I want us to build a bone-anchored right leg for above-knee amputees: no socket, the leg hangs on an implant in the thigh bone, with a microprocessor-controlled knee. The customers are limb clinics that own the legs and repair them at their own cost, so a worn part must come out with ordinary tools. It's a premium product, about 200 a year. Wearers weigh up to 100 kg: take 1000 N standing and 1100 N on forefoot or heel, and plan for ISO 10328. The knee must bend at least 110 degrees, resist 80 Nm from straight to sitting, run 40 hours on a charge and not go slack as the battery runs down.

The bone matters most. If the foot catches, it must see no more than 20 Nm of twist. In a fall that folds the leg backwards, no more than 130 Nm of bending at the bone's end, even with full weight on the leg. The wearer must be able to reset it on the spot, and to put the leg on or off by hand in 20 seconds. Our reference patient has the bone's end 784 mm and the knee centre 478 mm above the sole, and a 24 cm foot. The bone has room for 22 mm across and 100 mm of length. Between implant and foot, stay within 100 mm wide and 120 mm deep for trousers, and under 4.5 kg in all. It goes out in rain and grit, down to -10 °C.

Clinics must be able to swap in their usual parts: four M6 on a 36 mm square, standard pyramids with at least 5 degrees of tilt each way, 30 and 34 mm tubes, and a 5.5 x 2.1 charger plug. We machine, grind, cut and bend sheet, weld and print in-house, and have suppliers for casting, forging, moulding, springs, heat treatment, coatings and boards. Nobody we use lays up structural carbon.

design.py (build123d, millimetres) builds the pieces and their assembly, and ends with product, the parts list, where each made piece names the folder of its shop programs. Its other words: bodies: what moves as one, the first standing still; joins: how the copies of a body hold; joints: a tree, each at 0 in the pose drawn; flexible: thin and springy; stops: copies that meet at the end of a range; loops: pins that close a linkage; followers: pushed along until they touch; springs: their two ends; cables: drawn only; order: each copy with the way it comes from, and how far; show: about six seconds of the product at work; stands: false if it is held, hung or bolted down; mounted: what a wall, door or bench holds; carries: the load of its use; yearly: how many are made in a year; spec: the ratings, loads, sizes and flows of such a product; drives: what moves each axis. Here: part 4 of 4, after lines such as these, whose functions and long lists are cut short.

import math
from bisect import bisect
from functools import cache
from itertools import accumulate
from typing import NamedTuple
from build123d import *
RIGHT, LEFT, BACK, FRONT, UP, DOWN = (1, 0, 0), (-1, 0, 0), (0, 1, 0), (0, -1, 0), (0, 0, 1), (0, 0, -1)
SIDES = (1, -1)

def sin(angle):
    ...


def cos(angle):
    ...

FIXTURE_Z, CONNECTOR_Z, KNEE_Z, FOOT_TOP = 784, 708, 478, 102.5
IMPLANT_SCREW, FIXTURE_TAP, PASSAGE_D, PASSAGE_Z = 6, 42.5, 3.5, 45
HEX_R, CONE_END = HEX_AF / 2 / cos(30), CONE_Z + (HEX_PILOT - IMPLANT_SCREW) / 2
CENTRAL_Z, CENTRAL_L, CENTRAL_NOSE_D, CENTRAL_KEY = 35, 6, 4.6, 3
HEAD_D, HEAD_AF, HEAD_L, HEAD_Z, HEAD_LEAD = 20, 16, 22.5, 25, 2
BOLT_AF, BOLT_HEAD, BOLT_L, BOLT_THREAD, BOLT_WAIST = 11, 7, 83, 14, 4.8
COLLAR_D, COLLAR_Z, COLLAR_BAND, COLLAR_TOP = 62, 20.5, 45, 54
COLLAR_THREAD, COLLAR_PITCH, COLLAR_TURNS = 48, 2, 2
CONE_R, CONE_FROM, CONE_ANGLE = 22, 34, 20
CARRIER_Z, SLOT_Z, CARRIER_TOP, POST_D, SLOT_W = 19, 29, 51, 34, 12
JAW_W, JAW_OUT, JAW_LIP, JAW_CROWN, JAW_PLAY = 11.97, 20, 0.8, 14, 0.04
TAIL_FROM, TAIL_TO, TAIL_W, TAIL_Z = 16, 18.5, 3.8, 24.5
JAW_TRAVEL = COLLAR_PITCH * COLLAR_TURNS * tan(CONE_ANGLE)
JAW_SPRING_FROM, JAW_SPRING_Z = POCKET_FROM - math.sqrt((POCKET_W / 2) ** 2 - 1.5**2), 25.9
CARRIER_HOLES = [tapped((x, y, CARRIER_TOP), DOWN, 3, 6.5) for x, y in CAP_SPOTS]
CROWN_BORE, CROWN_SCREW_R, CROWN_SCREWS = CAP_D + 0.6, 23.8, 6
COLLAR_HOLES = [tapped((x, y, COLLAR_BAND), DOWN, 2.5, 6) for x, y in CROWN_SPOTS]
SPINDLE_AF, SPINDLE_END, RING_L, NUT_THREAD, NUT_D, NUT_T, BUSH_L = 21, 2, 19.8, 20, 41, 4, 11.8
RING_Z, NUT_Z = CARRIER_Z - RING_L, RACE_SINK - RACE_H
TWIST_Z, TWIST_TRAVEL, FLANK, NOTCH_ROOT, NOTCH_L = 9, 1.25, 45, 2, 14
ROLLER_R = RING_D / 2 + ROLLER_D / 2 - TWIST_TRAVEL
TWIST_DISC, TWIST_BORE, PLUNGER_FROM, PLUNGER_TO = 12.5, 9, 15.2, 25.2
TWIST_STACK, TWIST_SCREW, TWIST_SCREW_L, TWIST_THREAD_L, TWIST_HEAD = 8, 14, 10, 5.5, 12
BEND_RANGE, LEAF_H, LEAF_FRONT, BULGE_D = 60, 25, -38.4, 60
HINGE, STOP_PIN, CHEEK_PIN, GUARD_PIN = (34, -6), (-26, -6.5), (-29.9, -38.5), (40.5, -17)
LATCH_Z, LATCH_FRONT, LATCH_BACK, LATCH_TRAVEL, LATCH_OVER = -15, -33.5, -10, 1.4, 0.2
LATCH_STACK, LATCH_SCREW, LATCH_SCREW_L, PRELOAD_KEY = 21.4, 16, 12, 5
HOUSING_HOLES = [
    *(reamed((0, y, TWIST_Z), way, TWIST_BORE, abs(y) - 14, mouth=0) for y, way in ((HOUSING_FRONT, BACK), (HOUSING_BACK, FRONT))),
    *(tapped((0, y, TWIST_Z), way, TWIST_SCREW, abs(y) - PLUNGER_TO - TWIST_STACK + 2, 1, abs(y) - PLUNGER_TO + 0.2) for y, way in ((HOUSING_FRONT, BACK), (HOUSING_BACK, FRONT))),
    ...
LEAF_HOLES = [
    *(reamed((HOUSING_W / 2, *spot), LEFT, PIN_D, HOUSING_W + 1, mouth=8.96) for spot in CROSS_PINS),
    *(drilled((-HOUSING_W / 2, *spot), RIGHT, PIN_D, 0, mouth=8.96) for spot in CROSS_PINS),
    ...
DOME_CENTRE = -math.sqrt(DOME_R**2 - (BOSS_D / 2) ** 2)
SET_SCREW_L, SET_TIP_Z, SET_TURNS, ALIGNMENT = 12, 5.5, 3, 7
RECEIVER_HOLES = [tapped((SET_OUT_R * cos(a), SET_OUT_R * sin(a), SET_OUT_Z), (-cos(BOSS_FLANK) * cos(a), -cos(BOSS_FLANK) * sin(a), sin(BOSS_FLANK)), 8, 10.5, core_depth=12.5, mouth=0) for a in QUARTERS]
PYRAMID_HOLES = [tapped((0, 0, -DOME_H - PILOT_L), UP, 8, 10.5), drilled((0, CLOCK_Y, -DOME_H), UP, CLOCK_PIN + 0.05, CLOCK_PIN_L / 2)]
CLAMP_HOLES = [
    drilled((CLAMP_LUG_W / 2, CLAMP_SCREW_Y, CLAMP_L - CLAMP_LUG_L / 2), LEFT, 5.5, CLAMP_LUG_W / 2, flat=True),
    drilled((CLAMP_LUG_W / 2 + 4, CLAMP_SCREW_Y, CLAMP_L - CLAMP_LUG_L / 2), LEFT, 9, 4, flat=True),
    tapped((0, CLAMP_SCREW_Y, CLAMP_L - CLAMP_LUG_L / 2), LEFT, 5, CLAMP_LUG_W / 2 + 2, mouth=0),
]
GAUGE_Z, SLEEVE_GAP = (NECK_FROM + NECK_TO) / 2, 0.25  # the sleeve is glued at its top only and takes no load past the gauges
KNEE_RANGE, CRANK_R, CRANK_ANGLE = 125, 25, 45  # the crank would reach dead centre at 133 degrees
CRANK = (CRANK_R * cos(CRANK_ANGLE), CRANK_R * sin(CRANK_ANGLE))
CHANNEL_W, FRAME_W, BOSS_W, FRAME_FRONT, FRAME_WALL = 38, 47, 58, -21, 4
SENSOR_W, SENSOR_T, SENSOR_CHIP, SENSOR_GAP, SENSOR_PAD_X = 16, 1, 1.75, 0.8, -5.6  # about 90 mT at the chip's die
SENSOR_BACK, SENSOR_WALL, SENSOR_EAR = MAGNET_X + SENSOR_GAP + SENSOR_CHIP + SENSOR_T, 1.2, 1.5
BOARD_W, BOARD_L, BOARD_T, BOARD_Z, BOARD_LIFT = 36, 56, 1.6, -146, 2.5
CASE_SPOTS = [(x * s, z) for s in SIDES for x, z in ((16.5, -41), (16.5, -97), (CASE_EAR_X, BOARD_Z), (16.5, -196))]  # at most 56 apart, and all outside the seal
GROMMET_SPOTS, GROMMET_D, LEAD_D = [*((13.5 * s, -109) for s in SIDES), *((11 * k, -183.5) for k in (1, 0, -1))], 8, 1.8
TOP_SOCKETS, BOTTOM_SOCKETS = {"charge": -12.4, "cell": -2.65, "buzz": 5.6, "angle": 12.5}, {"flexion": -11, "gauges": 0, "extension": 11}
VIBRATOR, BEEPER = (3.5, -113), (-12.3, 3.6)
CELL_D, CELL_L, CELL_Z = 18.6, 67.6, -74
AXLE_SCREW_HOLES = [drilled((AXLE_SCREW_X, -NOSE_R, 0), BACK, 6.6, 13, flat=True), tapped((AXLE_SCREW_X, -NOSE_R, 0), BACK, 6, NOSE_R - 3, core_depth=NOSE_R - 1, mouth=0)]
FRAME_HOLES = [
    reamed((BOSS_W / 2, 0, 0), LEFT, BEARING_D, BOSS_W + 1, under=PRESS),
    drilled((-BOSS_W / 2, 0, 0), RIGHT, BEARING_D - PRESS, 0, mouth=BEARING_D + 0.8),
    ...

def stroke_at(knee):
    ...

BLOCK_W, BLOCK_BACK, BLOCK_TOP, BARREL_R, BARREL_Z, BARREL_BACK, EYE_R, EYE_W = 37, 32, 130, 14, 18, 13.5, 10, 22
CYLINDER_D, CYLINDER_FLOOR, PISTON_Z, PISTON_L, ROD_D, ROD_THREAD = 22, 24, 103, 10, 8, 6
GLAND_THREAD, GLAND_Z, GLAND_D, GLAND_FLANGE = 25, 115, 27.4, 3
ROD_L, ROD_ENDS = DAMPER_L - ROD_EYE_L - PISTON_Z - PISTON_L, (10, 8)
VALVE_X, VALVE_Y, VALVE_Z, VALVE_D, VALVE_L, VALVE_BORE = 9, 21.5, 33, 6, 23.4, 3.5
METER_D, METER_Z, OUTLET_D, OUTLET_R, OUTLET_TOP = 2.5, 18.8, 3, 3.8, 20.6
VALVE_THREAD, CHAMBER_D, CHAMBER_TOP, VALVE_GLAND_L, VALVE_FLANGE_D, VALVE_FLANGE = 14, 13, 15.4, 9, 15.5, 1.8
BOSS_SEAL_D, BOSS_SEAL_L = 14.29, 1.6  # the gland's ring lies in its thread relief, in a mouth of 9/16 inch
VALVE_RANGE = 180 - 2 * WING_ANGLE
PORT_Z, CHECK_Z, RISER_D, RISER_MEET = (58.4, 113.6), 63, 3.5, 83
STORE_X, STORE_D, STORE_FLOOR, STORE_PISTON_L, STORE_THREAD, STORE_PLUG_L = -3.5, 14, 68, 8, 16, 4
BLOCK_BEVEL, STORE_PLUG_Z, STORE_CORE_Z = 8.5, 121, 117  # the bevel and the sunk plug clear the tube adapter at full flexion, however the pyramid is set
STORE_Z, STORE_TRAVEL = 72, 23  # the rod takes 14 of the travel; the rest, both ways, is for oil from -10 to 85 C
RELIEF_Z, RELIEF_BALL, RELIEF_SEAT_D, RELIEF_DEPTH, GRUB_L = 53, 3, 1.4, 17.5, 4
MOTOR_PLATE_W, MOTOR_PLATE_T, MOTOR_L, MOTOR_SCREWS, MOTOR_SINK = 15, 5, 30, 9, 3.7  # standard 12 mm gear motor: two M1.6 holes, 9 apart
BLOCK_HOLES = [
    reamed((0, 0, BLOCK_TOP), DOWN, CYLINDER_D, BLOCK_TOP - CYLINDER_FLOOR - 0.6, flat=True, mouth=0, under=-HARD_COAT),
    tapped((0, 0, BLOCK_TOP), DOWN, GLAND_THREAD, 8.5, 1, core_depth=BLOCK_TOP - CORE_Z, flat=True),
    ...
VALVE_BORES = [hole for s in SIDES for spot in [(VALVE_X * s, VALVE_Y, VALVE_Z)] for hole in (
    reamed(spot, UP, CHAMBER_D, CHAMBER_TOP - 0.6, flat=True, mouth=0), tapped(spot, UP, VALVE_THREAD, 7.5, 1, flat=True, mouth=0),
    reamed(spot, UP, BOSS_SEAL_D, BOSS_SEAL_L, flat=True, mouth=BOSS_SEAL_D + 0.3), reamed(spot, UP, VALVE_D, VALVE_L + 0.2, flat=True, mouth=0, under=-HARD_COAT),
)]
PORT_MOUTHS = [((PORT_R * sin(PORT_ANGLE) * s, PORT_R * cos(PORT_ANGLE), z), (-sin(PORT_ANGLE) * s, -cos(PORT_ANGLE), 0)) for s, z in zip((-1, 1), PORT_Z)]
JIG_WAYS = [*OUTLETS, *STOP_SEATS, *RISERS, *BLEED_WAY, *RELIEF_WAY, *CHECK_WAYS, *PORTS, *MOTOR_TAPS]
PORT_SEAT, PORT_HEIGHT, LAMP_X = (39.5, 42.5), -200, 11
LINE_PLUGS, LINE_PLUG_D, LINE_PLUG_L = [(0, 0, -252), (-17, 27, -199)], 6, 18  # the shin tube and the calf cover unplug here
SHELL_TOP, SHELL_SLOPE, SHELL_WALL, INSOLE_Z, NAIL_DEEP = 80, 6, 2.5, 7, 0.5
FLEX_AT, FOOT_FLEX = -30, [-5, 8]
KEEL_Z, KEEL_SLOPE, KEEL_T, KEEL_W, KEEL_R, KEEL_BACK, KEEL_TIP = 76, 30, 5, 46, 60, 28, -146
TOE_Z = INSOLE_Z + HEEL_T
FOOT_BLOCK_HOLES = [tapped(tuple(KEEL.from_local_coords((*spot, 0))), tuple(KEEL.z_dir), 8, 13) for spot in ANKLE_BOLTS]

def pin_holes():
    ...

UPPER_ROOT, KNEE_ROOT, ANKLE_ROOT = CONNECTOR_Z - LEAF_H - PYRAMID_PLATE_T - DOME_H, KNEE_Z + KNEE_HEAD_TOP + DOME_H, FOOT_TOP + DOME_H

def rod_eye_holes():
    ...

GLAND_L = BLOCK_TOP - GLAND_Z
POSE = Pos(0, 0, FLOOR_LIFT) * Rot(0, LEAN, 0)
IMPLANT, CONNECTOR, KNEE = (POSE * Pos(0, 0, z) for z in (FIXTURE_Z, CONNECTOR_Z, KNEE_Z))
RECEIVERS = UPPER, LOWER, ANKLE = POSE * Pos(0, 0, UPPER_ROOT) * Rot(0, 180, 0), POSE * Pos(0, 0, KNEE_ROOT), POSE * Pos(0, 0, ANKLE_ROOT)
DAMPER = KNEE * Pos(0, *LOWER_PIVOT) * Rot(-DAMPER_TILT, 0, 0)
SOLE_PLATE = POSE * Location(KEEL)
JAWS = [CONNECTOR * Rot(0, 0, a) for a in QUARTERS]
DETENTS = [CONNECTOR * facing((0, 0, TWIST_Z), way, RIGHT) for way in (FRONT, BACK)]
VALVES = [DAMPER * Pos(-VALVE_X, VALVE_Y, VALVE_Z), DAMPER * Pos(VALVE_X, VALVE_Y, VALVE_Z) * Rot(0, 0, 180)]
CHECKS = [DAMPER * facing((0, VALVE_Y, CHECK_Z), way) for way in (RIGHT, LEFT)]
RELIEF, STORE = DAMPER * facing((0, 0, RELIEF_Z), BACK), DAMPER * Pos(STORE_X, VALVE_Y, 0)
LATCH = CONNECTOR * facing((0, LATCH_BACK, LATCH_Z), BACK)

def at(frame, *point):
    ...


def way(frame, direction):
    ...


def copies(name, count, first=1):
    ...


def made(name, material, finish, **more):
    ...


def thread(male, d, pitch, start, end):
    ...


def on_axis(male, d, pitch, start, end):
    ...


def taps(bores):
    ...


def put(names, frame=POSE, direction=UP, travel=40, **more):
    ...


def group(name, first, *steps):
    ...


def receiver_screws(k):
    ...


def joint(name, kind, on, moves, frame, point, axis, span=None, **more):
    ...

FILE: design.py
def alignment(k, on, moves, socket):
    """A pyramid tilts both ways on its dome once its four set screws are backed off; they are then run in against its flanks again and locked."""
    screws = copies("Pyramid screw", 4, 4 * k + 1)
    span = {"tilt": [-ALIGNMENT, ALIGNMENT], "lean": [-ALIGNMENT, ALIGNMENT], "turn": [-1, 1]}
    loosened = {name.lower(): 360 * SET_TURNS for name in screws}
    return [
        joint(PYRAMIDS[k], "ball", on, moves, RECEIVERS[k], (0, 0, DOME_CENTRE), UP, span, after=loosened, holds_by=[screws[0], PYRAMID_COPIES[k]]),
        *[joint(name.lower(), "screw", socket, name.lower(), RECEIVERS[k], hole.at, -Vector(hole.along), [0, 360 * SET_TURNS], pitch=hole.pitch) for name, hole in zip(screws, RECEIVER_HOLES)],
    ]


def locked(*pairs):
    """Joins of threads that are wetted with locker or sealant."""
    return [[name, holder, "glue"] for names, holder in pairs for name in names]


def spring(copy, frame, fixed, start, moving, end):
    return {"copy": copy, "from": [fixed, at(frame, *start)], "to": [moving, at(frame, *end)]}


def cable(d, finish, *stops):
    """A lead through points (body, frame, x, y, z)."""
    points = [Vector(at(*stop[1:])) for stop in stops]
    ways = [(points[min(k + 1, len(points) - 1)] - points[max(k - 1, 0)]).normalized() for k in range(len(points))]
    return {"d": d, "finish": finish, "through": [[stop[0], list(p), list(w)] for stop, p, w in zip(stops, points, ways)]}


def in_shin(*points):
    return [("shin", KNEE, *p) for p in points]


def calf_lead(d, finish, aside, *end):
    """From the calf cover's plug, with a loop of slack so that the cover comes off far enough to reach it."""
    x, y, top = LINE_PLUGS[1]
    return cable(d, finish, *in_shin((x, y + aside, top - LINE_PLUG_L), (x + 2, y + aside, top - LINE_PLUG_L - 6), (x + 9, y + aside, top - LINE_PLUG_L - 7), *end))


def gauge_lead(s):
    """From the shin tube's plug, in two loose turns so that the tube draws out far enough to reach it; out through the neck's side and round to the gauge."""
    top = KNEE_Z + LINE_PLUGS[0][2] - LINE_PLUG_L - ANKLE_ROOT
    turns = [(9 * s * cos(a), 9 * s * sin(a), top - 6 - a / 20) for a in range(0, 720, 90)]
    outside = [(15.9 * s * cos(a), 15.9 * s * sin(a), GAUGE_Z) for a in (15, 45, 78)]
    return cable(0.8, "white rubber", *[("shin", ANKLE, *p) for p in ((s, 0, top), *turns, (4 * s, -2 * s, GAUGE_Z + 5), (10 * s, 0, GAUGE_Z), (14.2 * s, 0, GAUGE_Z), *outside)])


def bent(knee):
    """The knee's angle, and the accumulator's lift by the oil that the rod displaces."""
    return {**LATCHED, "knee": knee, "accumulator": round(stroke_at(knee) * (ROD_D / STORE_D) ** 2, 1)}


TITANIUM, ALLOY, ALUMINIUM, STAINLESS, HARD_STAINLESS, BRONZE = "titanium grade 5", "aluminium 7075-T6", "aluminium 6061-T6", "stainless steel 303", "stainless steel 420", "phosphor bronze"
PURE_TITANIUM, SPRING_STEEL = "titanium grade 2", "spring steel"
BLACK, BRIGHT, COVER_GREY = "#1b1b1d anodised aluminium", "#cdc6bc polished titanium", "#3c3c3e paint"
PYRAMIDS, PYRAMID_COPIES = ("upper pyramid", "knee pyramid", "foot pyramid"), ("Pyramid plate-1", "Pyramid-1", "Pyramid-2")
LATCHED = {"doffing": 0, "twist release": 0, "bend release": 0, **{f"{name}.{tilt}": 0 for name in PYRAMIDS for tilt in ("tilt", "lean", "turn")}}
SOCKET_Y, TOP_EDGE, BOTTOM_EDGE = FRAME_FRONT - BOARD_LIFT - BOARD_T - 1.5, BOARD_Z + BOARD_L / 2, BOARD_Z - BOARD_L / 2
OIL_BAR, VALVE_JOINTS = 170, ("flexion valve", "extension valve")
GEAR_MOTOR = "12 mm DC gear motor 6 V 1.3 W, 150:1, with magnetic encoder"

product = {
    "name": "Bone-anchored above-knee leg with a microprocessor knee",
    "yearly": 200,
    "pieces": {
        # Only titanium lies in the body; what carries load there is Ti-6Al-4V implant bar to ISO 5832-3.
        **made("Fixture", TITANIUM, "titanium", threads=[on_axis(False, IMPLANT_SCREW, 1, CONE_END, FIXTURE_TAP)]),
        **made("Central screw", PURE_TITANIUM, "titanium", threads=[on_axis(True, IMPLANT_SCREW, 1, 0, CENTRAL_L)]),
        **made("Abutment", TITANIUM, "polished titanium"),
        **made("Abutment screw", TITANIUM, "titanium", threads=[on_axis(True, IMPLANT_SCREW, 1, BOLT_L - BOLT_THREAD, BOLT_L)]),

        **made("Jaw carrier", TITANIUM, "titanium", threads=[on_axis(True, COLLAR_THREAD, COLLAR_PITCH, CARRIER_Z, SLOT_Z), on_axis(True, NUT_THREAD, 1, NUT_Z - NUT_T, NUT_Z), *taps(CARRIER_HOLES)]),
        **made("Collar", ALLOY, BLACK, threads=[on_axis(False, COLLAR_THREAD, COLLAR_PITCH, COLLAR_Z, CONE_FROM - 4), *taps(COLLAR_HOLES)]),
        **made("Collar crown", ALLOY, BLACK),
        **made("Jaw", HARD_STAINLESS, "stainless steel"),
        **made("Jaw spring", "stainless steel 304", "stainless steel"),
        **made("Jaw cap", ALLOY, BLACK),
        **made("Twist ring", HARD_STAINLESS, "stainless steel"),
        **made("Carrier nut", HARD_STAINLESS, "stainless steel", threads=[on_axis(False, NUT_THREAD, 1, NUT_Z - NUT_T, NUT_Z)]),
        **made("Connector housing", ALLOY, BLACK, threads=taps(HOUSING_HOLES)),
        **made("Twist bush", BRONZE, "bronze"),
        **made("Twist plunger", HARD_STAINLESS, "stainless steel"),
        **made("Twist roller", HARD_STAINLESS, "stainless steel"),
        **made("Twist screw", STAINLESS, "stainless steel", threads=[on_axis(True, TWIST_SCREW, 1, 0, TWIST_THREAD_L)]),
        **made("Front plate", "aluminium 5052-H32", BLACK),
        **made("Connector leaf", ALLOY, "#cfc8bc anodised aluminium", threads=taps(LEAF_HOLES)),
        **made("Cross pin", HARD_STAINLESS, "stainless steel", threads=taps(pin_holes())),
        **made("Catch roller", HARD_STAINLESS, "stainless steel"),
        **made("Latch plunger", HARD_STAINLESS, "stainless steel"),
        **made("Latch screw", STAINLESS, "stainless steel", threads=[on_axis(True, LATCH_SCREW, 1.5, 0, LATCH_SCREW_L)]),
        **made("Pyramid plate", TITANIUM, BRIGHT),
        **made("Tube clamp", TITANIUM, BRIGHT, threads=taps(RECEIVER_HOLES + CLAMP_HOLES)),
        **made("Thigh tube", ALUMINIUM, BLACK),
        **made("Tube adapter", TITANIUM, BRIGHT, threads=taps(RECEIVER_HOLES)),
        **made("Pyramid", HARD_STAINLESS, "stainless steel", threads=taps(PYRAMID_HOLES)),
        **made("Knee head", ALLOY, "#404144 anodised aluminium", threads=taps(AXLE_SCREW_HOLES)),
        **made("Knee axle", "bearing steel 100Cr6", "blackened steel"),
        **made("Magnet holder", "brass C360", "brass"),
        **made("Crank pin", HARD_STAINLESS, "stainless steel"),
        **made("Damper pin", HARD_STAINLESS, "stainless steel"),
        **made("Knee frame", ALLOY, BLACK, threads=taps(FRAME_HOLES)),
        **made("Flexion stop", "acetal (POM)", "black plastic"),
        **made("Extension pad", "rubber NBR", "black rubber"),  # 90 Shore A
        **made("Damper block", ALUMINIUM, "#77797c anodised aluminium", threads=taps(BLOCK_HOLES + VALVE_BORES + JIG_WAYS)),
        **made("Eye spacer", "acetal (POM)", "white plastic"),
        **made("Extension spring", SPRING_STEEL, "steel"),
        **made("Piston", ALLOY, "aluminium", threads=[on_axis(False, ROD_THREAD, 1, 0, PISTON_L)]),
        **made("Piston rod", "alloy steel 42CrMo4", "chrome", threads=[on_axis(True, ROD_THREAD, 1, -ROD_ENDS[0], -2), on_axis(True, ROD_THREAD, 1, ROD_L + 2, ROD_L + ROD_ENDS[1])]),
        **made("Rod eye", STAINLESS, "stainless steel", threads=taps(rod_eye_holes())),
        **made("Gland", ALLOY, "anodised aluminium", threads=[on_axis(True, GLAND_THREAD, 1, GLAND_L - 7, GLAND_L - 2)]),
        **made("Valve rotor", HARD_STAINLESS, "stainless steel"),
        **made("Valve gland", BRONZE, "bronze", threads=[on_axis(True, VALVE_THREAD, 1, BOSS_SEAL_L, 6)]),
        **made("Motor plate", ALLOY, "aluminium"),
        **made("Motor hood", "PA12", "black plastic"),
        **made("Check spring", "stainless steel 304", "stainless steel"),
        **made("Relief spring", SPRING_STEEL, "steel"),
        **made("Accumulator piston", "acetal (POM)", "white plastic"),
        **made("Accumulator spring", SPRING_STEEL, "steel"),
        **made("Accumulator plug", ALUMINIUM, "aluminium", threads=[on_axis(True, STORE_THREAD, 1, 0, STORE_PLUG_L)]),
        **made("Main board", "FR4", "green"),
        **made("Angle board", "FR4", "green"),
        **made("Sensor cap", "PA12", "black plastic"),
        **made("Case gasket", "foam", "black foam"),  # closed-cell EPDM
        **made("Board case", "PA12", "black plastic"),
        **made("Knee cover", "PA12", COVER_GREY),
        **made("Shin shield", "PA12", "#63574f paint"),
        **made("Calf cover", "PA12", COVER_GREY),
        **made("Shin tube", ALUMINIUM, "aluminium"),
        **made("Ankle adapter", TITANIUM, BRIGHT, threads=taps(RECEIVER_HOLES)),
        **made("Sensor sleeve", ALUMINIUM, "#b9b2a8 anodised aluminium"),
        **made("Foot block", ALLOY, BLACK, threads=taps(FOOT_BLOCK_HOLES)),
        **made("Forefoot leaf", SPRING_STEEL, "black paint"),
        **made("Heel leaf", SPRING_STEEL, "black paint"),
        **made("Heel wedge", "rubber NR", "black rubber"),
        **made("Arch pad", "rubber NR", "black rubber"),
        **made("Foot shell", "rubber EPDM", "#e9c3a5 rubber"),
        "Cap screw": {"bought": "ISO10642 M3x8", "finish": "stainless steel"},
        "Crown screw": {"bought": "ISO10642 M2.5x14", "finish": "stainless steel"},
        "Plate screw": {"bought": "ISO10642 M4x12", "finish": "stainless steel"},
        "Pin screw": {"bought": "ISO10642 M4x8", "finish": "stainless steel"},
        "Adapter screw": {"bought": "ISO10642 M6x14", "finish": "stainless steel"},
        "Pyramid screw": {"bought": "ISO4026 M8x12", "finish": "blackened steel"},
        "Pinch screw": {"bought": "ISO4762 M5x16", "finish": "stainless steel"},
        "Pyramid bolt": {"bought": "ISO4762 M8x14"},  # class 12.9, at 35 Nm
        "Pyramid dowel": {"bought": "ISO2338 3x6"},
        "Axle screw": {"bought": "cone-point set screw ISO 4027 M6x12", "material": "alloy steel 42CrMo4", "finish": "blackened steel", "grams": 1.8, "threads": [on_axis(True, 6, 1, 0, -10)]},
        "Stop screw": {"bought": "ISO10642 M3x12"},
        "Motor plate screw": {"bought": "ISO4762 M2.5x12"},
        "Motor screw": {"bought": "ISO4762 M1.6x3"},
        "Check plug": {"bought": "ball expander plug 6x6.5, 350 bar", "material": STAINLESS, "finish": "stainless steel", "grams": 1.2},
        "Port plug": {"bought": "ball expander plug 4x4, 350 bar", "material": STAINLESS, "finish": "stainless steel", "grams": 0.3},
        "Bleed plug": {"bought": "ISO4026 M5x4"},
        "Relief screw": {"bought": "ISO4026 M5x4"},
        "Valve stop": {"bought": "ISO2338 2x6"},
        "Board screw": {"bought": "ISO7045 M2.5x8"},
        "Case screw": {"bought": "ISO7380 M3x10"},
        "Sensor screw": {"bought": "ISO7045 M2x6"},
        "Cover screw": {"bought": "ISO7380 M3x6", "finish": "blackened steel"},
        "Shield screw": {"bought": "TAPPING 2.9x9.5", "finish": "blackened steel"},
        "Ankle bolt": {"bought": "ISO7380 M8x16"},
        "Leaf bolt": {"bought": "ISO7380 M4x12"},
        "Leaf nut": {"bought": "ISO10511 M4"},
        "Socket nut": {"bought": "ISO4035 M8x1"},
        "Pin clip": {"bought": "DIN6799 6", "finish": "stainless steel"},
        "Circlip": {"bought": "external circlip DIN 471 12x1", "material": "stainless spring steel 301", "finish": "stainless steel", "grams": 0.5, "flexible": True},
        "Catch pin": {"bought": "hardened stainless dowel pin ISO 8734 4x28", "material": HARD_STAINLESS, "finish": "stainless steel", "grams": 2.7},
        "Check ball": {"bought": "BALL 4"},
        "Bleed ball": {"bought": "BALL 4"},
        "Relief ball": {"bought": "BALL 3"},
        "Bore seal": {"bought": "ORING 18x2", "material": "rubber NBR"},  # 90 Shore A, as are the gland's and the rod's
        "Gland seal": {"bought": "ORING 19x2", "material": "rubber NBR"},
        "Rod seal": {"bought": "ORING 8x2", "material": "rubber NBR"},
        "Valve seal": {"bought": "ORING 5x1", "material": "rubber NBR"},
        "Valve gland seal": {"bought": "ORING 12x1", "material": "rubber NBR"},
        "Accumulator seal": {"bought": "ORING 10x2", "material": "rubber NBR"},
        "Sleeve seal": {"bought": "ORING 33x2.5", "material": "rubber NBR"},
        "Angle magnet": {"bought": "MAGNET 6x2.5"},  # magnetised across its diameter
        "Charging socket": {"bought": "JACK 5.5x2.1"},
        "Lamp": {"bought": "LED 3"},
        "Cell": {"bought": "lithium-ion cell 18650, 3.6 V 3 Ah, with protection circuit, thermistor and three-way Pico-Lock plug", "material": "steel", "finish": "blue plastic", "grams": 48},
        "Twist bearing": {"bought": "needle thrust bearing AXK 3047 with two washers AS 3047, 30x47x4, greased", "material": "bearing steel 100Cr6", "finish": "steel", "grams": 26},
        "Twist disc springs": {"bought": "stack of 9 disc springs DIN 2093 A12.5, 9 free", "material": "spring steel", "finish": "blackened steel", "grams": 4.6},
        "Latch disc springs": {"bought": "stack of 12 nested pairs of disc springs DIN 2093 A14, 22.8 free", "material": "spring steel", "finish": "blackened steel", "grams": 17},
        "Needle bearing": {"bought": "drawn cup needle bearing HK1210, 12x16x10, greased", "material": "bearing steel 100Cr6", "finish": "steel", "grams": 4.6},
        "Thrust washer": {"bought": "PTFE-faced thrust washer 12x24x1.5", "material": "phosphor bronze", "finish": "bronze", "grams": 3.8},
        "Pivot bush": {"bought": "PTFE-lined plain bush 8x10x12", "material": "phosphor bronze", "finish": "bronze", "grams": 2.5},
        "Eye bush": {"bought": "PTFE-lined plain bush 12x14x8", "material": "phosphor bronze", "finish": "bronze", "grams": 2.5},
        "Rod bush": {"bought": "PTFE-lined plain bush 8x10x6", "material": "phosphor bronze", "finish": "bronze", "grams": 1.2},
        "Guide ring": {"bought": "split piston guide ring 22x18.9x2.5, bronze-filled PTFE", "material": "PTFE", "finish": "#6b5a3a plastic", "grams": 0.7, "flexible": True},
        "Valve bearing": {"bought": "thrust ball bearing F5-10M, 5x10x4", "material": "bearing steel 100Cr6", "finish": "steel", "grams": 1.3},
        "Valve motor": {"bought": GEAR_MOTOR, "material": "steel", "finish": "steel", "grams": 11, "threads": [thread(False, 1.6, 0.35, (0, MOTOR_SCREWS / 2 * s, 0), (0, MOTOR_SCREWS / 2 * s, -3)) for s in SIDES]},
        "Valve motor shaft": {"bought": GEAR_MOTOR, "material": "steel", "finish": "steel", "grams": 0.6},
        "Vibration motor": {"bought": "coin vibration motor 8x2, 3 V 0.2 W", "material": "steel", "finish": "steel", "grams": 0.6},
        "Cell pad": {"bought": "self-adhesive foam strip 6x50x1.5", "material": "foam", "finish": "black foam", "grams": 0.1},
        "Board spacer": {"bought": "nylon spacer 2.7x5x2.5", "material": "PA6", "finish": "white plastic", "grams": 0.1},
        "Grommet": {"bought": "slit cable grommet 1.8x8x4", "material": "rubber NBR", "finish": "black rubber", "grams": 0.4},
        "Line plug": {"bought": "sealed, keyed in-line plug pair, 5 ways, 6x18", "material": "PA6", "finish": "black plastic", "grams": 1},
        "Socket cap": {"bought": "rubber dust cap for a 5.5 mm barrel socket", "material": "rubber NBR", "finish": "black rubber", "grams": 0.2},
        "Bearing cover": {"bought": "self-adhesive cover disc, 22 mm", "material": "PET", "finish": "black plastic", "grams": 0.2},
        "Sound vent": {"bought": "self-adhesive acoustic vent, 8 mm, porous membrane on a PET ring", "material": "PET", "finish": "white plastic", "grams": 0.1},
        "Lead sleeve": {"bought": "rubber sleeve 1.5x3x2", "material": "rubber NBR", "finish": "black rubber", "grams": 0.1},
        "Strain gauge": {"bought": "foil strain gauge half bridge, 1000 ohm", "material": "PET", "finish": "orange plastic", "grams": 0.1},
    },
    "bodies": {
        "implant": ["Fixture-1", "Central screw-1", "Abutment-1", "Abutment screw-1"],
        "carrier": ["Jaw carrier-1", "Jaw cap-1", "Twist ring-1", "Carrier nut-1", *copies("Cap screw", 4), *copies("Jaw spring", 4)],
        "collar": ["Collar-1", "Collar crown-1", *copies("Crown screw", CROWN_SCREWS)],
        **{f"jaw {k}": [f"Jaw-{k}"] for k in range(1, 5)},
        "housing": ["Connector housing-1", "Catch pin-1", "Catch roller-1", "Front plate-1", "Twist bush-1", *copies("Twist bearing", 2), *copies("Twist disc springs", 2), *copies("Twist screw", 2), *copies("Plate screw", 2)],
        **{f"detent {k}": [f"Twist plunger-{k}", f"Twist roller-{k}"] for k in (1, 2)},
        "leaf": ["Connector leaf-1", "Latch disc springs-1", "Latch screw-1", "Pyramid plate-1", *copies("Cross pin", 3), *copies("Pin screw", 8), *copies("Adapter screw", 4)],
        "latch": ["Latch plunger-1"],
        "thigh": ["Tube clamp-1", "Pinch screw-1", "Thigh tube-1", "Tube adapter-1"],
        "knee head": ["Knee head-1", "Pyramid-1", "Pyramid bolt-1", "Pyramid dowel-1", "Knee axle-1", "Axle screw-1", "Magnet holder-1", "Angle magnet-1", "Crank pin-1", "Extension pad-1", *copies("Thrust washer", 2), *copies("Pin clip", 2)],
        "shin": [
            "Knee frame-1", "Damper pin-1", "Flexion stop-1", "Bearing cover-1", "Pinch screw-2", "Main board-1", "Vibration motor-1", "Cell-1", "Case gasket-1", "Board case-1", "Angle board-1",
            "Knee cover-1", "Shin shield-1", "Calf cover-1", "Charging socket-1", "Socket nut-1", "Socket cap-1", "Sensor cap-1", "Shin tube-1", "Ankle adapter-1", "Sensor sleeve-1", "Sleeve seal-1", "Sound vent-1",
            *copies("Lead sleeve", 2), *copies("Needle bearing", 2), *copies("Stop screw", 2), *copies("Board spacer", 4), *copies("Board screw", 4), *copies("Grommet", len(GROMMET_SPOTS)), *copies("Case screw", len(CASE_SPOTS)),
            *copies("Cell pad", 2), *copies("Circlip", 2), *copies("Line plug", 2), *copies("Sensor screw", 2), *copies("Cover screw", 6), *copies("Shield screw", 4), *copies("Lamp", 2), *copies("Strain gauge", 2),
        ],
        "foot": ["Foot block-1", "Pyramid-2", "Pyramid bolt-2", "Pyramid dowel-2", *copies("Ankle bolt", 2)],
        **{name.lower(): [name] for name in copies("Pyramid screw", 12)},
        "sole": ["Forefoot leaf-1", "Heel leaf-1", "Arch pad-1", "Foot shell-1", *copies("Heel wedge", 2), *copies("Leaf bolt", 2), *copies("Leaf nut", 2)],
        "damper": [
            "Damper block-1", "Extension spring-1", "Gland-1", "Gland seal-1", "Rod bush-1", "Motor plate-1", "Motor hood-1", "Bleed ball-1", "Bleed plug-1", "Relief ball-1", "Relief spring-1", "Relief screw-1",
            "Accumulator spring-1", "Accumulator plug-1", *copies("Motor screw", 4),
            *[copy for name in ("Eye bush", "Eye spacer", "Rod seal", "Check ball", "Check spring", "Check plug", "Port plug", "Motor plate screw") for copy in copies(name, 2)],
            *[copy for name in ("stop", "bearing", "gland", "seal", "gland seal", "motor") for copy in copies(f"Valve {name}", 2)],
        ],
        "rod": ["Piston-1", "Piston rod-1", "Rod eye-1", "Bore seal-1", "Guide ring-1", "Pivot bush-1"],
        "flexion rotor": ["Valve rotor-1", "Valve motor shaft-1"],
        "extension rotor": ["Valve rotor-2", "Valve motor shaft-2"],
        "accumulator piston": ["Accumulator piston-1", "Accumulator seal-1"],
    },
    "joins": [
        ["Abutment-1", "Fixture-1", "press"],
        ["Twist ring-1", "Jaw carrier-1", "glue"],
        *[[name, "Connector housing-1", "glue"] for name in ("Twist bush-1", "Catch pin-1")],
        ["Tube clamp-1", "Thigh tube-1", "clamp"],
        ["Tube adapter-1", "Thigh tube-1", "glue"],
        ["Pyramid dowel-1", "Knee head-1", "press"],
        ["Pyramid dowel-2", "Foot block-1", "press"],
        # The crank pin and the damper pin are set in a removable compound, of at most 10 MPa, so that they can be pressed out.
        *[[name, "Knee head-1", "glue"] for name in ("Crank pin-1", "Extension pad-1", *copies("Thrust washer", 2))],
        *[[clip, pin, "snap"] for pin, name in (("Crank pin-1", "Pin clip"), ("Damper pin-1", "Circlip")) for clip in copies(name, 2)],
        ["Magnet holder-1", "Knee axle-1", "glue"],
        ["Angle magnet-1", "Magnet holder-1", "glue"],
        ["Angle board-1", "Sensor cap-1", "glue"],
        *[[bearing, "Knee frame-1", "press"] for bearing in copies("Needle bearing", 2)],
        *[[name, "Knee frame-1", "glue"] for name in ("Damper pin-1", "Bearing cover-1", "Sensor cap-1", "Vibration motor-1", "Cell pad-2")],
        *[[copy, "Damper block-1", "press"] for name in ("Eye bush", "Check plug", "Port plug", "Valve stop") for copy in copies(name, 2)],
        ["Pivot bush-1", "Rod eye-1", "press"],
        ["Rod bush-1", "Gland-1", "press"],
        *[[lamp, "Calf cover-1", "glue"] for lamp in copies("Lamp", 2)],
        ["Socket cap-1", "Charging socket-1", "press"],
        ["Knee frame-1", "Shin tube-1", "clamp"],
        ["Ankle adapter-1", "Shin tube-1", "glue"],
        ["Sensor sleeve-1", "Ankle adapter-1", "glue"],
        *[[gauge, "Ankle adapter-1", "glue"] for gauge in copies("Strain gauge", 2)],
        *[[bush, "Ankle adapter-1", "press"] for bush in copies("Lead sleeve", 2)],
        *[[name, "Board case-1", "glue"] for name in ("Sound vent-1", "Cell pad-1")],
        # The relief valve's screw lies on the low-pressure side; it is set on the test stand, in thread sealant.
        *locked((["Relief screw-1"], "Damper block-1")),
        # Threads that load reverses or walking shakes go in with thread locker.
        *locked(
            (["Carrier nut-1", *copies("Cap screw", 4)], "Jaw carrier-1"), (copies("Twist screw", 2), "Connector housing-1"),
            (["Latch screw-1", *copies("Adapter screw", 4), *copies("Pin screw", 2, 7)], "Connector leaf-1"), *[(copies("Pin screw", 2, 2 * k - 1), f"Cross pin-{k}") for k in (1, 2, 3)],
            *[([f"Pyramid bolt-{k}"], f"Pyramid-{k}") for k in (1, 2)], (["Axle screw-1"], "Knee head-1"), (copies("Stop screw", 2), "Knee frame-1"), (["Piston-1", "Rod eye-1"], "Piston rod-1"),
            (["Gland-1", "Accumulator plug-1", *copies("Valve gland", 2)], "Damper block-1"), (copies("Ankle bolt", 2), "Foot block-1"),
        ),
        *[[block, leaf, "glue"] for block in (*copies("Heel wedge", 2), "Arch pad-1") for leaf in ("Forefoot leaf-1", "Heel leaf-1")],
        ["Foot shell-1", "Heel leaf-1", "snap"],
    ],
    "joints": [
        joint("doffing", "slide", "implant", "carrier", CONNECTOR, (0, 0, HEAD_Z), DOWN, [0, 35], comes_out=True, after={"collar": 360 * COLLAR_TURNS}, holds_by=["Jaw-1", "Abutment-1"]),
        joint("collar", "screw", "carrier", "collar", CONNECTOR, (0, 0, COLLAR_Z), UP, [0, 360 * COLLAR_TURNS], pitch=COLLAR_PITCH),
        *[joint(f"jaw {k}", "slide", "carrier", f"jaw {k}", place, (JAW_OUT - 6, 0, 40), RIGHT, [0, JAW_TRAVEL]) for k, place in enumerate(JAWS, 1)],
        joint("twist release", "hinge", "carrier", "housing", CONNECTOR, (0, 0, TWIST_Z), UP, holds_by=["Twist roller-1", "Twist ring-1"]),
        *[joint(f"detent {k}", "slide", "housing", f"detent {k}", place, (0, 0, ROLLER_R), UP, [0, TWIST_TRAVEL]) for k, place in enumerate(DETENTS, 1)],
        joint("bend release", "hinge", "housing", "leaf", CONNECTOR, (0, *HINGE), RIGHT, [0, BEND_RANGE], holds_by=["Latch plunger-1", "Catch roller-1"]),
        joint("latch", "slide", "leaf", "latch", LATCH, (0, 0, -8), UP, [-LATCH_OVER, LATCH_TRAVEL - LATCH_OVER]),
        *alignment(0, "leaf", "thigh", "thigh"),
        *alignment(1, "thigh", "knee head", "thigh"),
        # The wearer's weight and swing turn the knee against the damper; only a shut valve holds it
        joint("knee", "hinge", "knee head", "shin", KNEE, (0, 0, 0), RIGHT, [0, KNEE_RANGE], after=LATCHED, holds_by="load"),
        *alignment(2, "shin", "foot", "shin"),
        joint("foot flexure", "hinge", "foot", "sole", SOLE_PLATE, (0, FLEX_AT, -KEEL_T / 2), LEFT, FOOT_FLEX, flexes="Forefoot leaf-1"),
        joint("damper swing", "hinge", "shin", "damper", DAMPER, (0, 0, 0), RIGHT),  # the crank rocks it through 7 degrees
        joint("stroke", "slide", "damper", "rod", DAMPER, (0, 0, BLOCK_TOP), DOWN, [0, stroke_at(KNEE_RANGE)]),
        joint("flexion valve", "hinge", "damper", "flexion rotor", VALVES[0], (0, 0, METER_Z), UP, [0, VALVE_RANGE]),
        joint("extension valve", "hinge", "damper", "extension rotor", VALVES[1], (0, 0, METER_Z), UP, [0, VALVE_RANGE]),
        # The oil that the rod displaces lifts this piston by a third of the stroke.
        joint("accumulator", "slide", "damper", "accumulator piston", STORE, (0, 0, STORE_Z), UP, [STORE_FLOOR - STORE_Z, STORE_TRAVEL], holds_by="load"),
    ],
    "loops": [{"between": ["rod", "knee head"], "at": at(KNEE, 0, *CRANK), "axis": way(KNEE, RIGHT)}],
    "followers": [
        *[{"joint": f"jaw {k}", "between": [f"Jaw-{k}", "Collar-1"], "toward": 1} for k in range(1, 5)],
        *[{"joint": f"detent {k}", "between": [f"Twist roller-{k}", "Twist ring-1"], "toward": -1} for k in (1, 2)],
        {"joint": "latch", "between": ["Latch plunger-1", "Catch roller-1"], "toward": -1},
    ],
    "stops": [
        {"joint": "collar", "at": 360 * COLLAR_TURNS, "between": ["Collar-1", "Jaw cap-1"]},
        {"joint": "bend release", "at": 0, "between": ["Connector leaf-1", "Connector housing-1"]},
        {"joint": "bend release", "at": BEND_RANGE, "between": ["Connector leaf-1", "Connector housing-1"]},
        {"joint": "knee", "at": 0, "between": ["Extension pad-1", "Knee frame-1"]},
        {"joint": "knee", "at": KNEE_RANGE, "between": ["Knee head-1", "Flexion stop-1"]},
        *[{"joint": name, "at": end, "between": [f"Valve rotor-{k}", f"Valve stop-{k}"]} for k, name in enumerate(VALVE_JOINTS, 1) for end in (0, VALVE_RANGE)],
    ],
    # Rails: VBAT from the 3.6 V cell through a 3 A fuse; 3.3 V from its regulator, 0.1 A; 5 V from the charging socket through a diode and a switch that opens above 6.3 V, 0.28 A into the cell.
    # Each valve motor (0.96 A stalled) has a DRV8837 bridge, and its encoder two inputs, on one six-core lead; both sockets have the same pin-out.
    # The cell has a latching plug of its own kind, which fits no other socket.
    # The angle board is on I2C, the gauges feed the bridge amplifier, each lamp has an output and returns to the socket's sleeve, and the vibration motor has a transistor.
    # Behind a diode, a 0.47 F capacitor of low resistance feeds the controller and the flexion valve's bridge when VBAT fails, and that valve is shut at once.
    # It charges through 10 ohms, which spare the fuse, and discharges past them through a second diode; until it is full, that valve stays shut.
    # There is no stop button: before the cell runs down, the valves are set to a safe, stiff stance. At each start they are run gently against their stops at the shut end.
    "cables": [
        cable(2, "red rubber", *in_shin((-2, -29, CELL_Z - CELL_L / 2), (-3, -27.5, -113), (TOP_SOCKETS["cell"], SOCKET_Y, TOP_EDGE))),
        *[cable(0.8, finish, *in_shin((VIBRATOR[0] + s / 2, FRAME_FRONT - 2, VIBRATOR[1] + 2), (VIBRATOR[0] + s / 2, -25.6, -113), (TOP_SOCKETS["buzz"] + s / 2, SOCKET_Y, TOP_EDGE))) for s, finish in zip(SIDES, ("red rubber", "blue rubber"))],
        cable(LEAD_D, "black rubber", *in_shin(
            (TOP_SOCKETS["angle"], SOCKET_Y, TOP_EDGE), (13, -26, -112.5), (13.5, -21, -109), (13.5, -15, -108.5), (16, -8, -105), (20, 0, -97), (25, 8, -84),
            (25.5, 14.5, -64), (25.5, 15.5, -45), (27.5, 18, -25), (31, 18.5, -9), (31.7, 15, -1.5), (31.7, 9.5, 0), (SENSOR_BACK - SENSOR_T - 1, -SENSOR_PAD_X, 0),  # behind the knee cover's post, which comes in from the front
        )),
        *[cable(LEAD_D, "black rubber", *in_shin(
            (BOTTOM_SOCKETS[name], SOCKET_Y, BOTTOM_EDGE), (11 * s, -26, -180), (11 * s, -21, -183.5), (11 * s, -15, -183.8), (10.5 * s, -5, -187), (10 * s, 6, -189.5), (9.5 * s, 18, -190.5),
        ), ("damper", DAMPER, VALVE_X * s, VALVE_Y - 0.5, -8.5), ("damper", DAMPER, VALVE_X * s, VALVE_Y, VALVE_Z - MOTOR_PLATE_T - MOTOR_L)) for name, s in (("flexion", -1), ("extension", 1))],
        cable(LEAD_D, "white rubber", *in_shin((BOTTOM_SOCKETS["gauges"], SOCKET_Y, BOTTOM_EDGE), (0, -26, -180), (0, -21, -183.5), (0, -15, -183.8), (0, -8.5, -191), (0, -4, -215), LINE_PLUGS[0])),
        *[gauge_lead(s) for s in SIDES],
        cable(LEAD_D, "black rubber", *in_shin(
            (TOP_SOCKETS["charge"], SOCKET_Y, TOP_EDGE), (-13, -26, -112.5), (-13.5, -21, -109), (-13.5, -15, -109.3), (-15, -11.5, -117), (-15.5, -11.5, -150), (-15.5, -11, -177),
            (-14.5, -4, -188), (-14, 6, -189.5), (-15, 18, -189.5), (-16.5, 25, -192.5), LINE_PLUGS[1],
        )),
        calf_lead(1.5, "red rubber", 0, (0, 25, -216), (1, 24, -206), (0, PORT_SEAT[1] - 13, PORT_HEIGHT)),
        calf_lead(1, "green rubber", 1.5, (-5, 30, -215), (-9.5, 31, -205), (-LAMP_X - 1.25, PORT_SEAT[0] - 5, PORT_HEIGHT)),
        calf_lead(1, "yellow rubber", -1.5, (5, 27, -220), (11, 29.5, -207), (LAMP_X + 1.25, PORT_SEAT[0] - 5, PORT_HEIGHT)),
        *[cable(0.8, "black rubber", *in_shin(((LAMP_X - 1.25) * s, PORT_SEAT[0] - 5, PORT_HEIGHT), (7.5 * s, PORT_SEAT[0] - 8, PORT_HEIGHT), (3.25 * s, PORT_SEAT[0] - 9, PORT_HEIGHT))) for s in SIDES],
    ],
    "springs": [
        *[spring(f"Jaw spring-{k}", place, "carrier", (JAW_SPRING_FROM, 0, JAW_SPRING_Z), f"jaw {k}", (TAIL_FROM, 0, JAW_SPRING_Z)) for k, place in enumerate(JAWS, 1)],
        *[spring(f"Twist disc springs-{k}", place, "housing", (0, 0, PLUNGER_TO + TWIST_STACK), f"detent {k}", (0, 0, PLUNGER_TO)) for k, place in enumerate(DETENTS, 1)],
        spring("Latch disc springs-1", LATCH, "leaf", (0, 0, LATCH_STACK), "latch", (0, 0, 0)),
        spring("Extension spring-1", DAMPER, "damper", (0, 0, CYLINDER_FLOOR), "rod", (0, 0, PISTON_Z)),
        spring("Accumulator spring-1", STORE, "damper", (0, 0, STORE_PLUG_Z), "accumulator piston", (0, 0, STORE_Z + STORE_PISTON_L)),
    ],
    # The knee itself is damped, not driven: its two motors set the valves, which are shut from 92 degrees on. The figures are the 6 V motor's on the cell's 3.6 V.
    "drives": [{"joint": name, "by": [f"Valve motor-{k}", f"Valve motor shaft-{k}"], "rated": 0.035, "peak": 0.14, "speed": 750} for k, name in enumerate(VALVE_JOINTS, 1)],
    "order": [
        group(
            "housing", "Connector housing-1", put("Twist bush-1"), put("Catch roller-1", direction=DOWN), put("Catch pin-1", direction=RIGHT, travel=50), put("Twist bearing-1"), put("Jaw carrier-1", travel=50),
            put("Twist ring-1", direction=DOWN, travel=50), put("Twist bearing-2", direction=DOWN), put("Carrier nut-1", direction=DOWN),  # run up until the bearings have no play
        ),
        *[group(f"detent {k}", f"Twist plunger-{k}", put(f"Twist roller-{k}", place, DOWN, 10)) for k, place in enumerate(DETENTS, 1)],
        group(
            "leaf", "Connector leaf-1", put("Latch plunger-1", direction=BACK, travel=90), put("Cross pin-2", direction=RIGHT, travel=60),
            put("Latch disc springs-1", direction=BACK, travel=70), put("Latch screw-1", direction=BACK, travel=45),
        ),
        group(
            "connector", "@housing",
            *[put(name, place, UP, 35) for k, place in enumerate(DETENTS, 1) for name in (f"@detent {k}", f"Twist disc springs-{k}", f"Twist screw-{k}")],
            {"put": ["@leaf"], "path": [way(POSE, move) for move in ((0, 0.95, -1.1), (0, 0.7, 0), (0, 0, -50))]}, put("Cross pin-1", direction=RIGHT, travel=60),
            put("Cross pin-3", direction=RIGHT, travel=60),  # once the latch is set: it bars the key's way to the latch screw, and slides out again when a screw is undone
            put([f"Pin screw-{k}" for k in (1, 3, 5, 7)], direction=RIGHT), put([f"Pin screw-{k}" for k in (2, 4, 6, 8)], direction=LEFT),
            put("Pyramid plate-1", direction=BACK, travel=75), put(copies("Adapter screw", 4), direction=DOWN),
        ),
        group("thigh tube", "Thigh tube-1", put("Tube adapter-1", direction=DOWN), put("Tube clamp-1"), put("Pinch screw-1", UPPER, RIGHT)),
        *[group(
            f"valve {k}", f"Valve gland-{k}", put(f"Valve gland seal-{k}", DAMPER, UP, 10), put(f"Valve seal-{k}", DAMPER, UP, 10), put(f"Valve bearing-{k}", DAMPER, UP, 10), put(f"Valve rotor-{k}", DAMPER, UP, 20),
        ) for k in (1, 2)],

        group("motors", "Motor plate-1", *[put([f"Valve motor-{k}", f"Valve motor shaft-{k}"], DAMPER, DOWN, 15) for k in (1, 2)], put(copies("Motor screw", 4), DAMPER, UP, 10)),
        group("accumulator", "Accumulator piston-1", put("Accumulator seal-1", DAMPER, UP, 10)),
        group("piston", "Piston rod-1", put("Piston-1", DAMPER, DOWN, 15), put("Bore seal-1", DAMPER, DOWN, 10), put("Guide ring-1", DAMPER, DOWN, 10)),
        group("gland", "Gland-1", put("Gland seal-1", DAMPER, DOWN, 10), put("Rod seal-1", DAMPER, DOWN, 15), put("Rod seal-2", DAMPER, UP, 10), put("Rod bush-1", DAMPER, DOWN, 10)),
        group("rod eye", "Rod eye-1", put("Pivot bush-1", DAMPER, RIGHT, 15)),
        group(
            "damper", "Damper block-1", put("Eye bush-1", DAMPER, RIGHT, 15), put("Eye bush-2", DAMPER, LEFT, 15),
            *[put(f"{name}-{k}", place, UP, 20) for k, place in enumerate(CHECKS, 1) for name in ("Check ball", "Check spring", "Check plug")],
            *[put(f"Port plug-{k}", DAMPER, -Vector(inward), 10) for k, (_, inward) in enumerate(PORT_MOUTHS, 1)],
            *[put(f"Relief {name}-1", RELIEF, UP, 25) for name in ("ball", "spring", "screw")],
            put(copies("Valve stop", 2), DAMPER, DOWN, 70), put("@valve 1", DAMPER, DOWN, 70), put("@valve 2", DAMPER, DOWN, 70),
            put("@accumulator", DAMPER, UP, 65), put("Accumulator spring-1", DAMPER, UP, 55), put("Accumulator plug-1", DAMPER, UP, 35),
            put("Extension spring-1", DAMPER, UP, 115), put("@piston", DAMPER, UP, 40), put("@gland", DAMPER, UP, 80), put("Bleed ball-1", DAMPER, UP, 15), put("Bleed plug-1", DAMPER, UP, 10), put("@rod eye", DAMPER, UP, 15),
            put("@motors", DAMPER, DOWN, 55), put("Motor hood-1", DAMPER, DOWN, 55), put(copies("Motor plate screw", 2), DAMPER, DOWN, 55),
            put("Eye spacer-1", DAMPER, RIGHT, 15), put("Eye spacer-2", DAMPER, LEFT, 15),
        ),
        group(
            "head", "Knee head-1", put("Pyramid dowel-1"), put("Pyramid-1"), put("Pyramid bolt-1", direction=DOWN, travel=50), put("Extension pad-1", direction=DOWN),
            put("Thrust washer-1", direction=RIGHT), put("Thrust washer-2", direction=LEFT), put("@damper", DAMPER, (0, 1, -1), 60), put("Crank pin-1", direction=RIGHT), put(copies("Pin clip", 2), direction=BACK, travel=25),
        ),
        group("axle", "Knee axle-1", put("Magnet holder-1", direction=RIGHT, travel=10), put("Angle magnet-1", direction=RIGHT, travel=10)),
        group("sensor", "Sensor cap-1", put("Angle board-1", direction=LEFT, travel=10)),
        group(
            "calf", "Calf cover-1", put("Charging socket-1", direction=BACK, travel=20), put("Socket nut-1", direction=FRONT, travel=70), put(copies("Lamp", 2), direction=FRONT, travel=70),
            put("Socket cap-1", direction=BACK, travel=15),
        ),
        group(
            "shin tube", "Ankle adapter-1", put("Strain gauge-1", direction=BACK, travel=10), put("Strain gauge-2", direction=FRONT, travel=10),
            put("Lead sleeve-1", direction=RIGHT, travel=10), put("Lead sleeve-2", direction=LEFT, travel=10), put("Sleeve seal-1", travel=65), put("Sensor sleeve-1", travel=65), put("Shin tube-1"),
        ),
        group(
            "foot", "Foot block-1", put("Pyramid dowel-2"), put("Pyramid-2"), put("Pyramid bolt-2", direction=DOWN, travel=50), put("Forefoot leaf-1", SOLE_PLATE, DOWN), put(copies("Ankle bolt", 2), SOLE_PLATE, DOWN),
            put("Heel wedge-1", direction=DOWN), put("Heel wedge-2", direction=DOWN), put("Arch pad-1", direction=DOWN), put("Heel leaf-1", direction=DOWN), put(copies("Leaf bolt", 2), direction=DOWN), put(copies("Leaf nut", 2)),
            put("Foot shell-1", direction=(0, -1, -1), travel=150),
        ),
        group("case", "Board case-1", put("Cell pad-1", direction=BACK, travel=25), put("Sound vent-1", direction=FRONT)),
        {"put": ["Knee frame-1"]},
        put("Needle bearing-1", direction=RIGHT), put("Needle bearing-2", direction=LEFT), put("Flexion stop-1", direction=BACK, travel=55), put(copies("Stop screw", 2), direction=BACK, travel=55),
        put("@head", direction=BACK, travel=70), put("@axle", direction=RIGHT, travel=65), put("Axle screw-1", direction=FRONT), put("Damper pin-1", direction=RIGHT, travel=55),
        put("Circlip-1", direction=RIGHT, travel=10), put("Circlip-2", direction=LEFT, travel=10),  # lugs to the front, away from the covers' posts
        put("Bearing cover-1", direction=LEFT), put("@sensor", direction=RIGHT), put(copies("Sensor screw", 2), direction=RIGHT),
        # All five leads are in their grommets and plugged into the board before the case is shut.
        put("Line plug-1", direction=DOWN), put("Line plug-2", direction=BACK), put(copies("Grommet", len(GROMMET_SPOTS)), direction=FRONT, travel=12),
        *[put(names, direction=FRONT) for names in ("Vibration motor-1", copies("Board spacer", 4), "Main board-1", copies("Board screw", 4), "Case gasket-1", "Cell pad-2", "Cell-1", "@case", copies("Case screw", len(CASE_SPOTS)))],
        put("@shin tube", direction=DOWN, travel=75), put("Pinch screw-2", direction=RIGHT), put("@thigh tube"), *receiver_screws(1),
        put("Knee cover-1", direction=FRONT, travel=80), put(copies("Cover screw", 2), direction=RIGHT), put(copies("Cover screw", 2, 3), direction=LEFT),
        put("Shin shield-1", direction=(0, -5, -1), travel=70), put("@calf", direction=BACK, travel=70), put("Cover screw-5", direction=RIGHT), put("Cover screw-6", direction=LEFT), put(copies("Shield screw", 4), direction=BACK, travel=50),
        put("@foot", direction=DOWN), *receiver_screws(2), put("@connector"), *receiver_screws(0), put("Front plate-1", direction=FRONT), put(copies("Plate screw", 2), direction=FRONT),
        group("fixture", "Fixture-1", put("Central screw-1", direction=DOWN, travel=50)),
        group("collar", "Collar-1", put("Collar crown-1"), put(copies("Crown screw", CROWN_SCREWS))),
        # In the shop the grip is closed round a trial implant; the wearer pushes the leg on with the collar open.
        group(
            "grip", "Abutment-1", *[put(f"Jaw-{k}", place, RIGHT, 20) for k, place in enumerate(JAWS, 1)], put("@collar", travel=90), put("Jaw cap-1", travel=60),
            put("@fixture"), put("Abutment screw-1", direction=DOWN, travel=100),
        ),
        put(copies("Jaw spring", 4)), put("@grip", travel=45), put(copies("Cap screw", 4)),
    ],
    "show": [
        {"move": {**LATCHED, "collar": 360}, "seconds": 0.4},
        {"move": {**LATCHED, "collar": 0, "flexion valve": 75}, "seconds": 0.4},
        {"move": {**bent(15), "foot flexure": FOOT_FLEX[0]}, "seconds": 0.4},
        {"move": {**bent(0), "flexion valve": 0, "foot flexure": FOOT_FLEX[1]}, "seconds": 0.5},
        {"move": {**bent(65), "extension valve": 55, "foot flexure": 0}, "seconds": 0.6},
        {"move": {**bent(0), "extension valve": 0}, "seconds": 0.6},
        {"move": {**bent(120), "flexion valve": 60}, "seconds": 1},
        {"move": {**bent(120), "twist release": 45, "bend release": 35}, "seconds": 0.8},
        {"move": bent(120), "seconds": 0.6},
        {"move": {**bent(0), "flexion valve": 0}, "seconds": 0.9},
    ],
    "stands": False,
    "mounted": ["Fixture-1"],
    "spec": {
        "grams": 3500, "volts": 3.6, "run_hours": 40,
        "loads": [
            {"in": "Damper block-1", "bar": OIL_BAR}, {"joint": "knee", "newton_metres": 80},
            # Push-off and heel strike of a wearer of 100 kg
            *[{"on": leaf, "newtons": 1100, "way": way(POSE, UP), "at": at(POSE, 0, y, z)} for leaf, y, z in (("Forefoot leaf-1", -120, TOE_Z), ("Heel leaf-1", 35, INSOLE_Z))],
        ],
        "flows": [
            {"of": "oil", "bar": OIL_BAR, "in": at(DAMPER, *start), "out": at(DAMPER, 0, VALVE_Y, RELIEF_Z + 5), "open": {valve: 0}, "shut": {valve: 100}, "bore": 2}
            for valve, start in (("flexion valve", (0, 0, PORT_Z[0])), ("extension valve", (VALVE_X, VALVE_Y, PORT_Z[1] - 10)))
        ],
    },
    "carries": [{"on": ["Foot block-1"], "newtons": 1000, "way": way(POSE, UP)}],
}
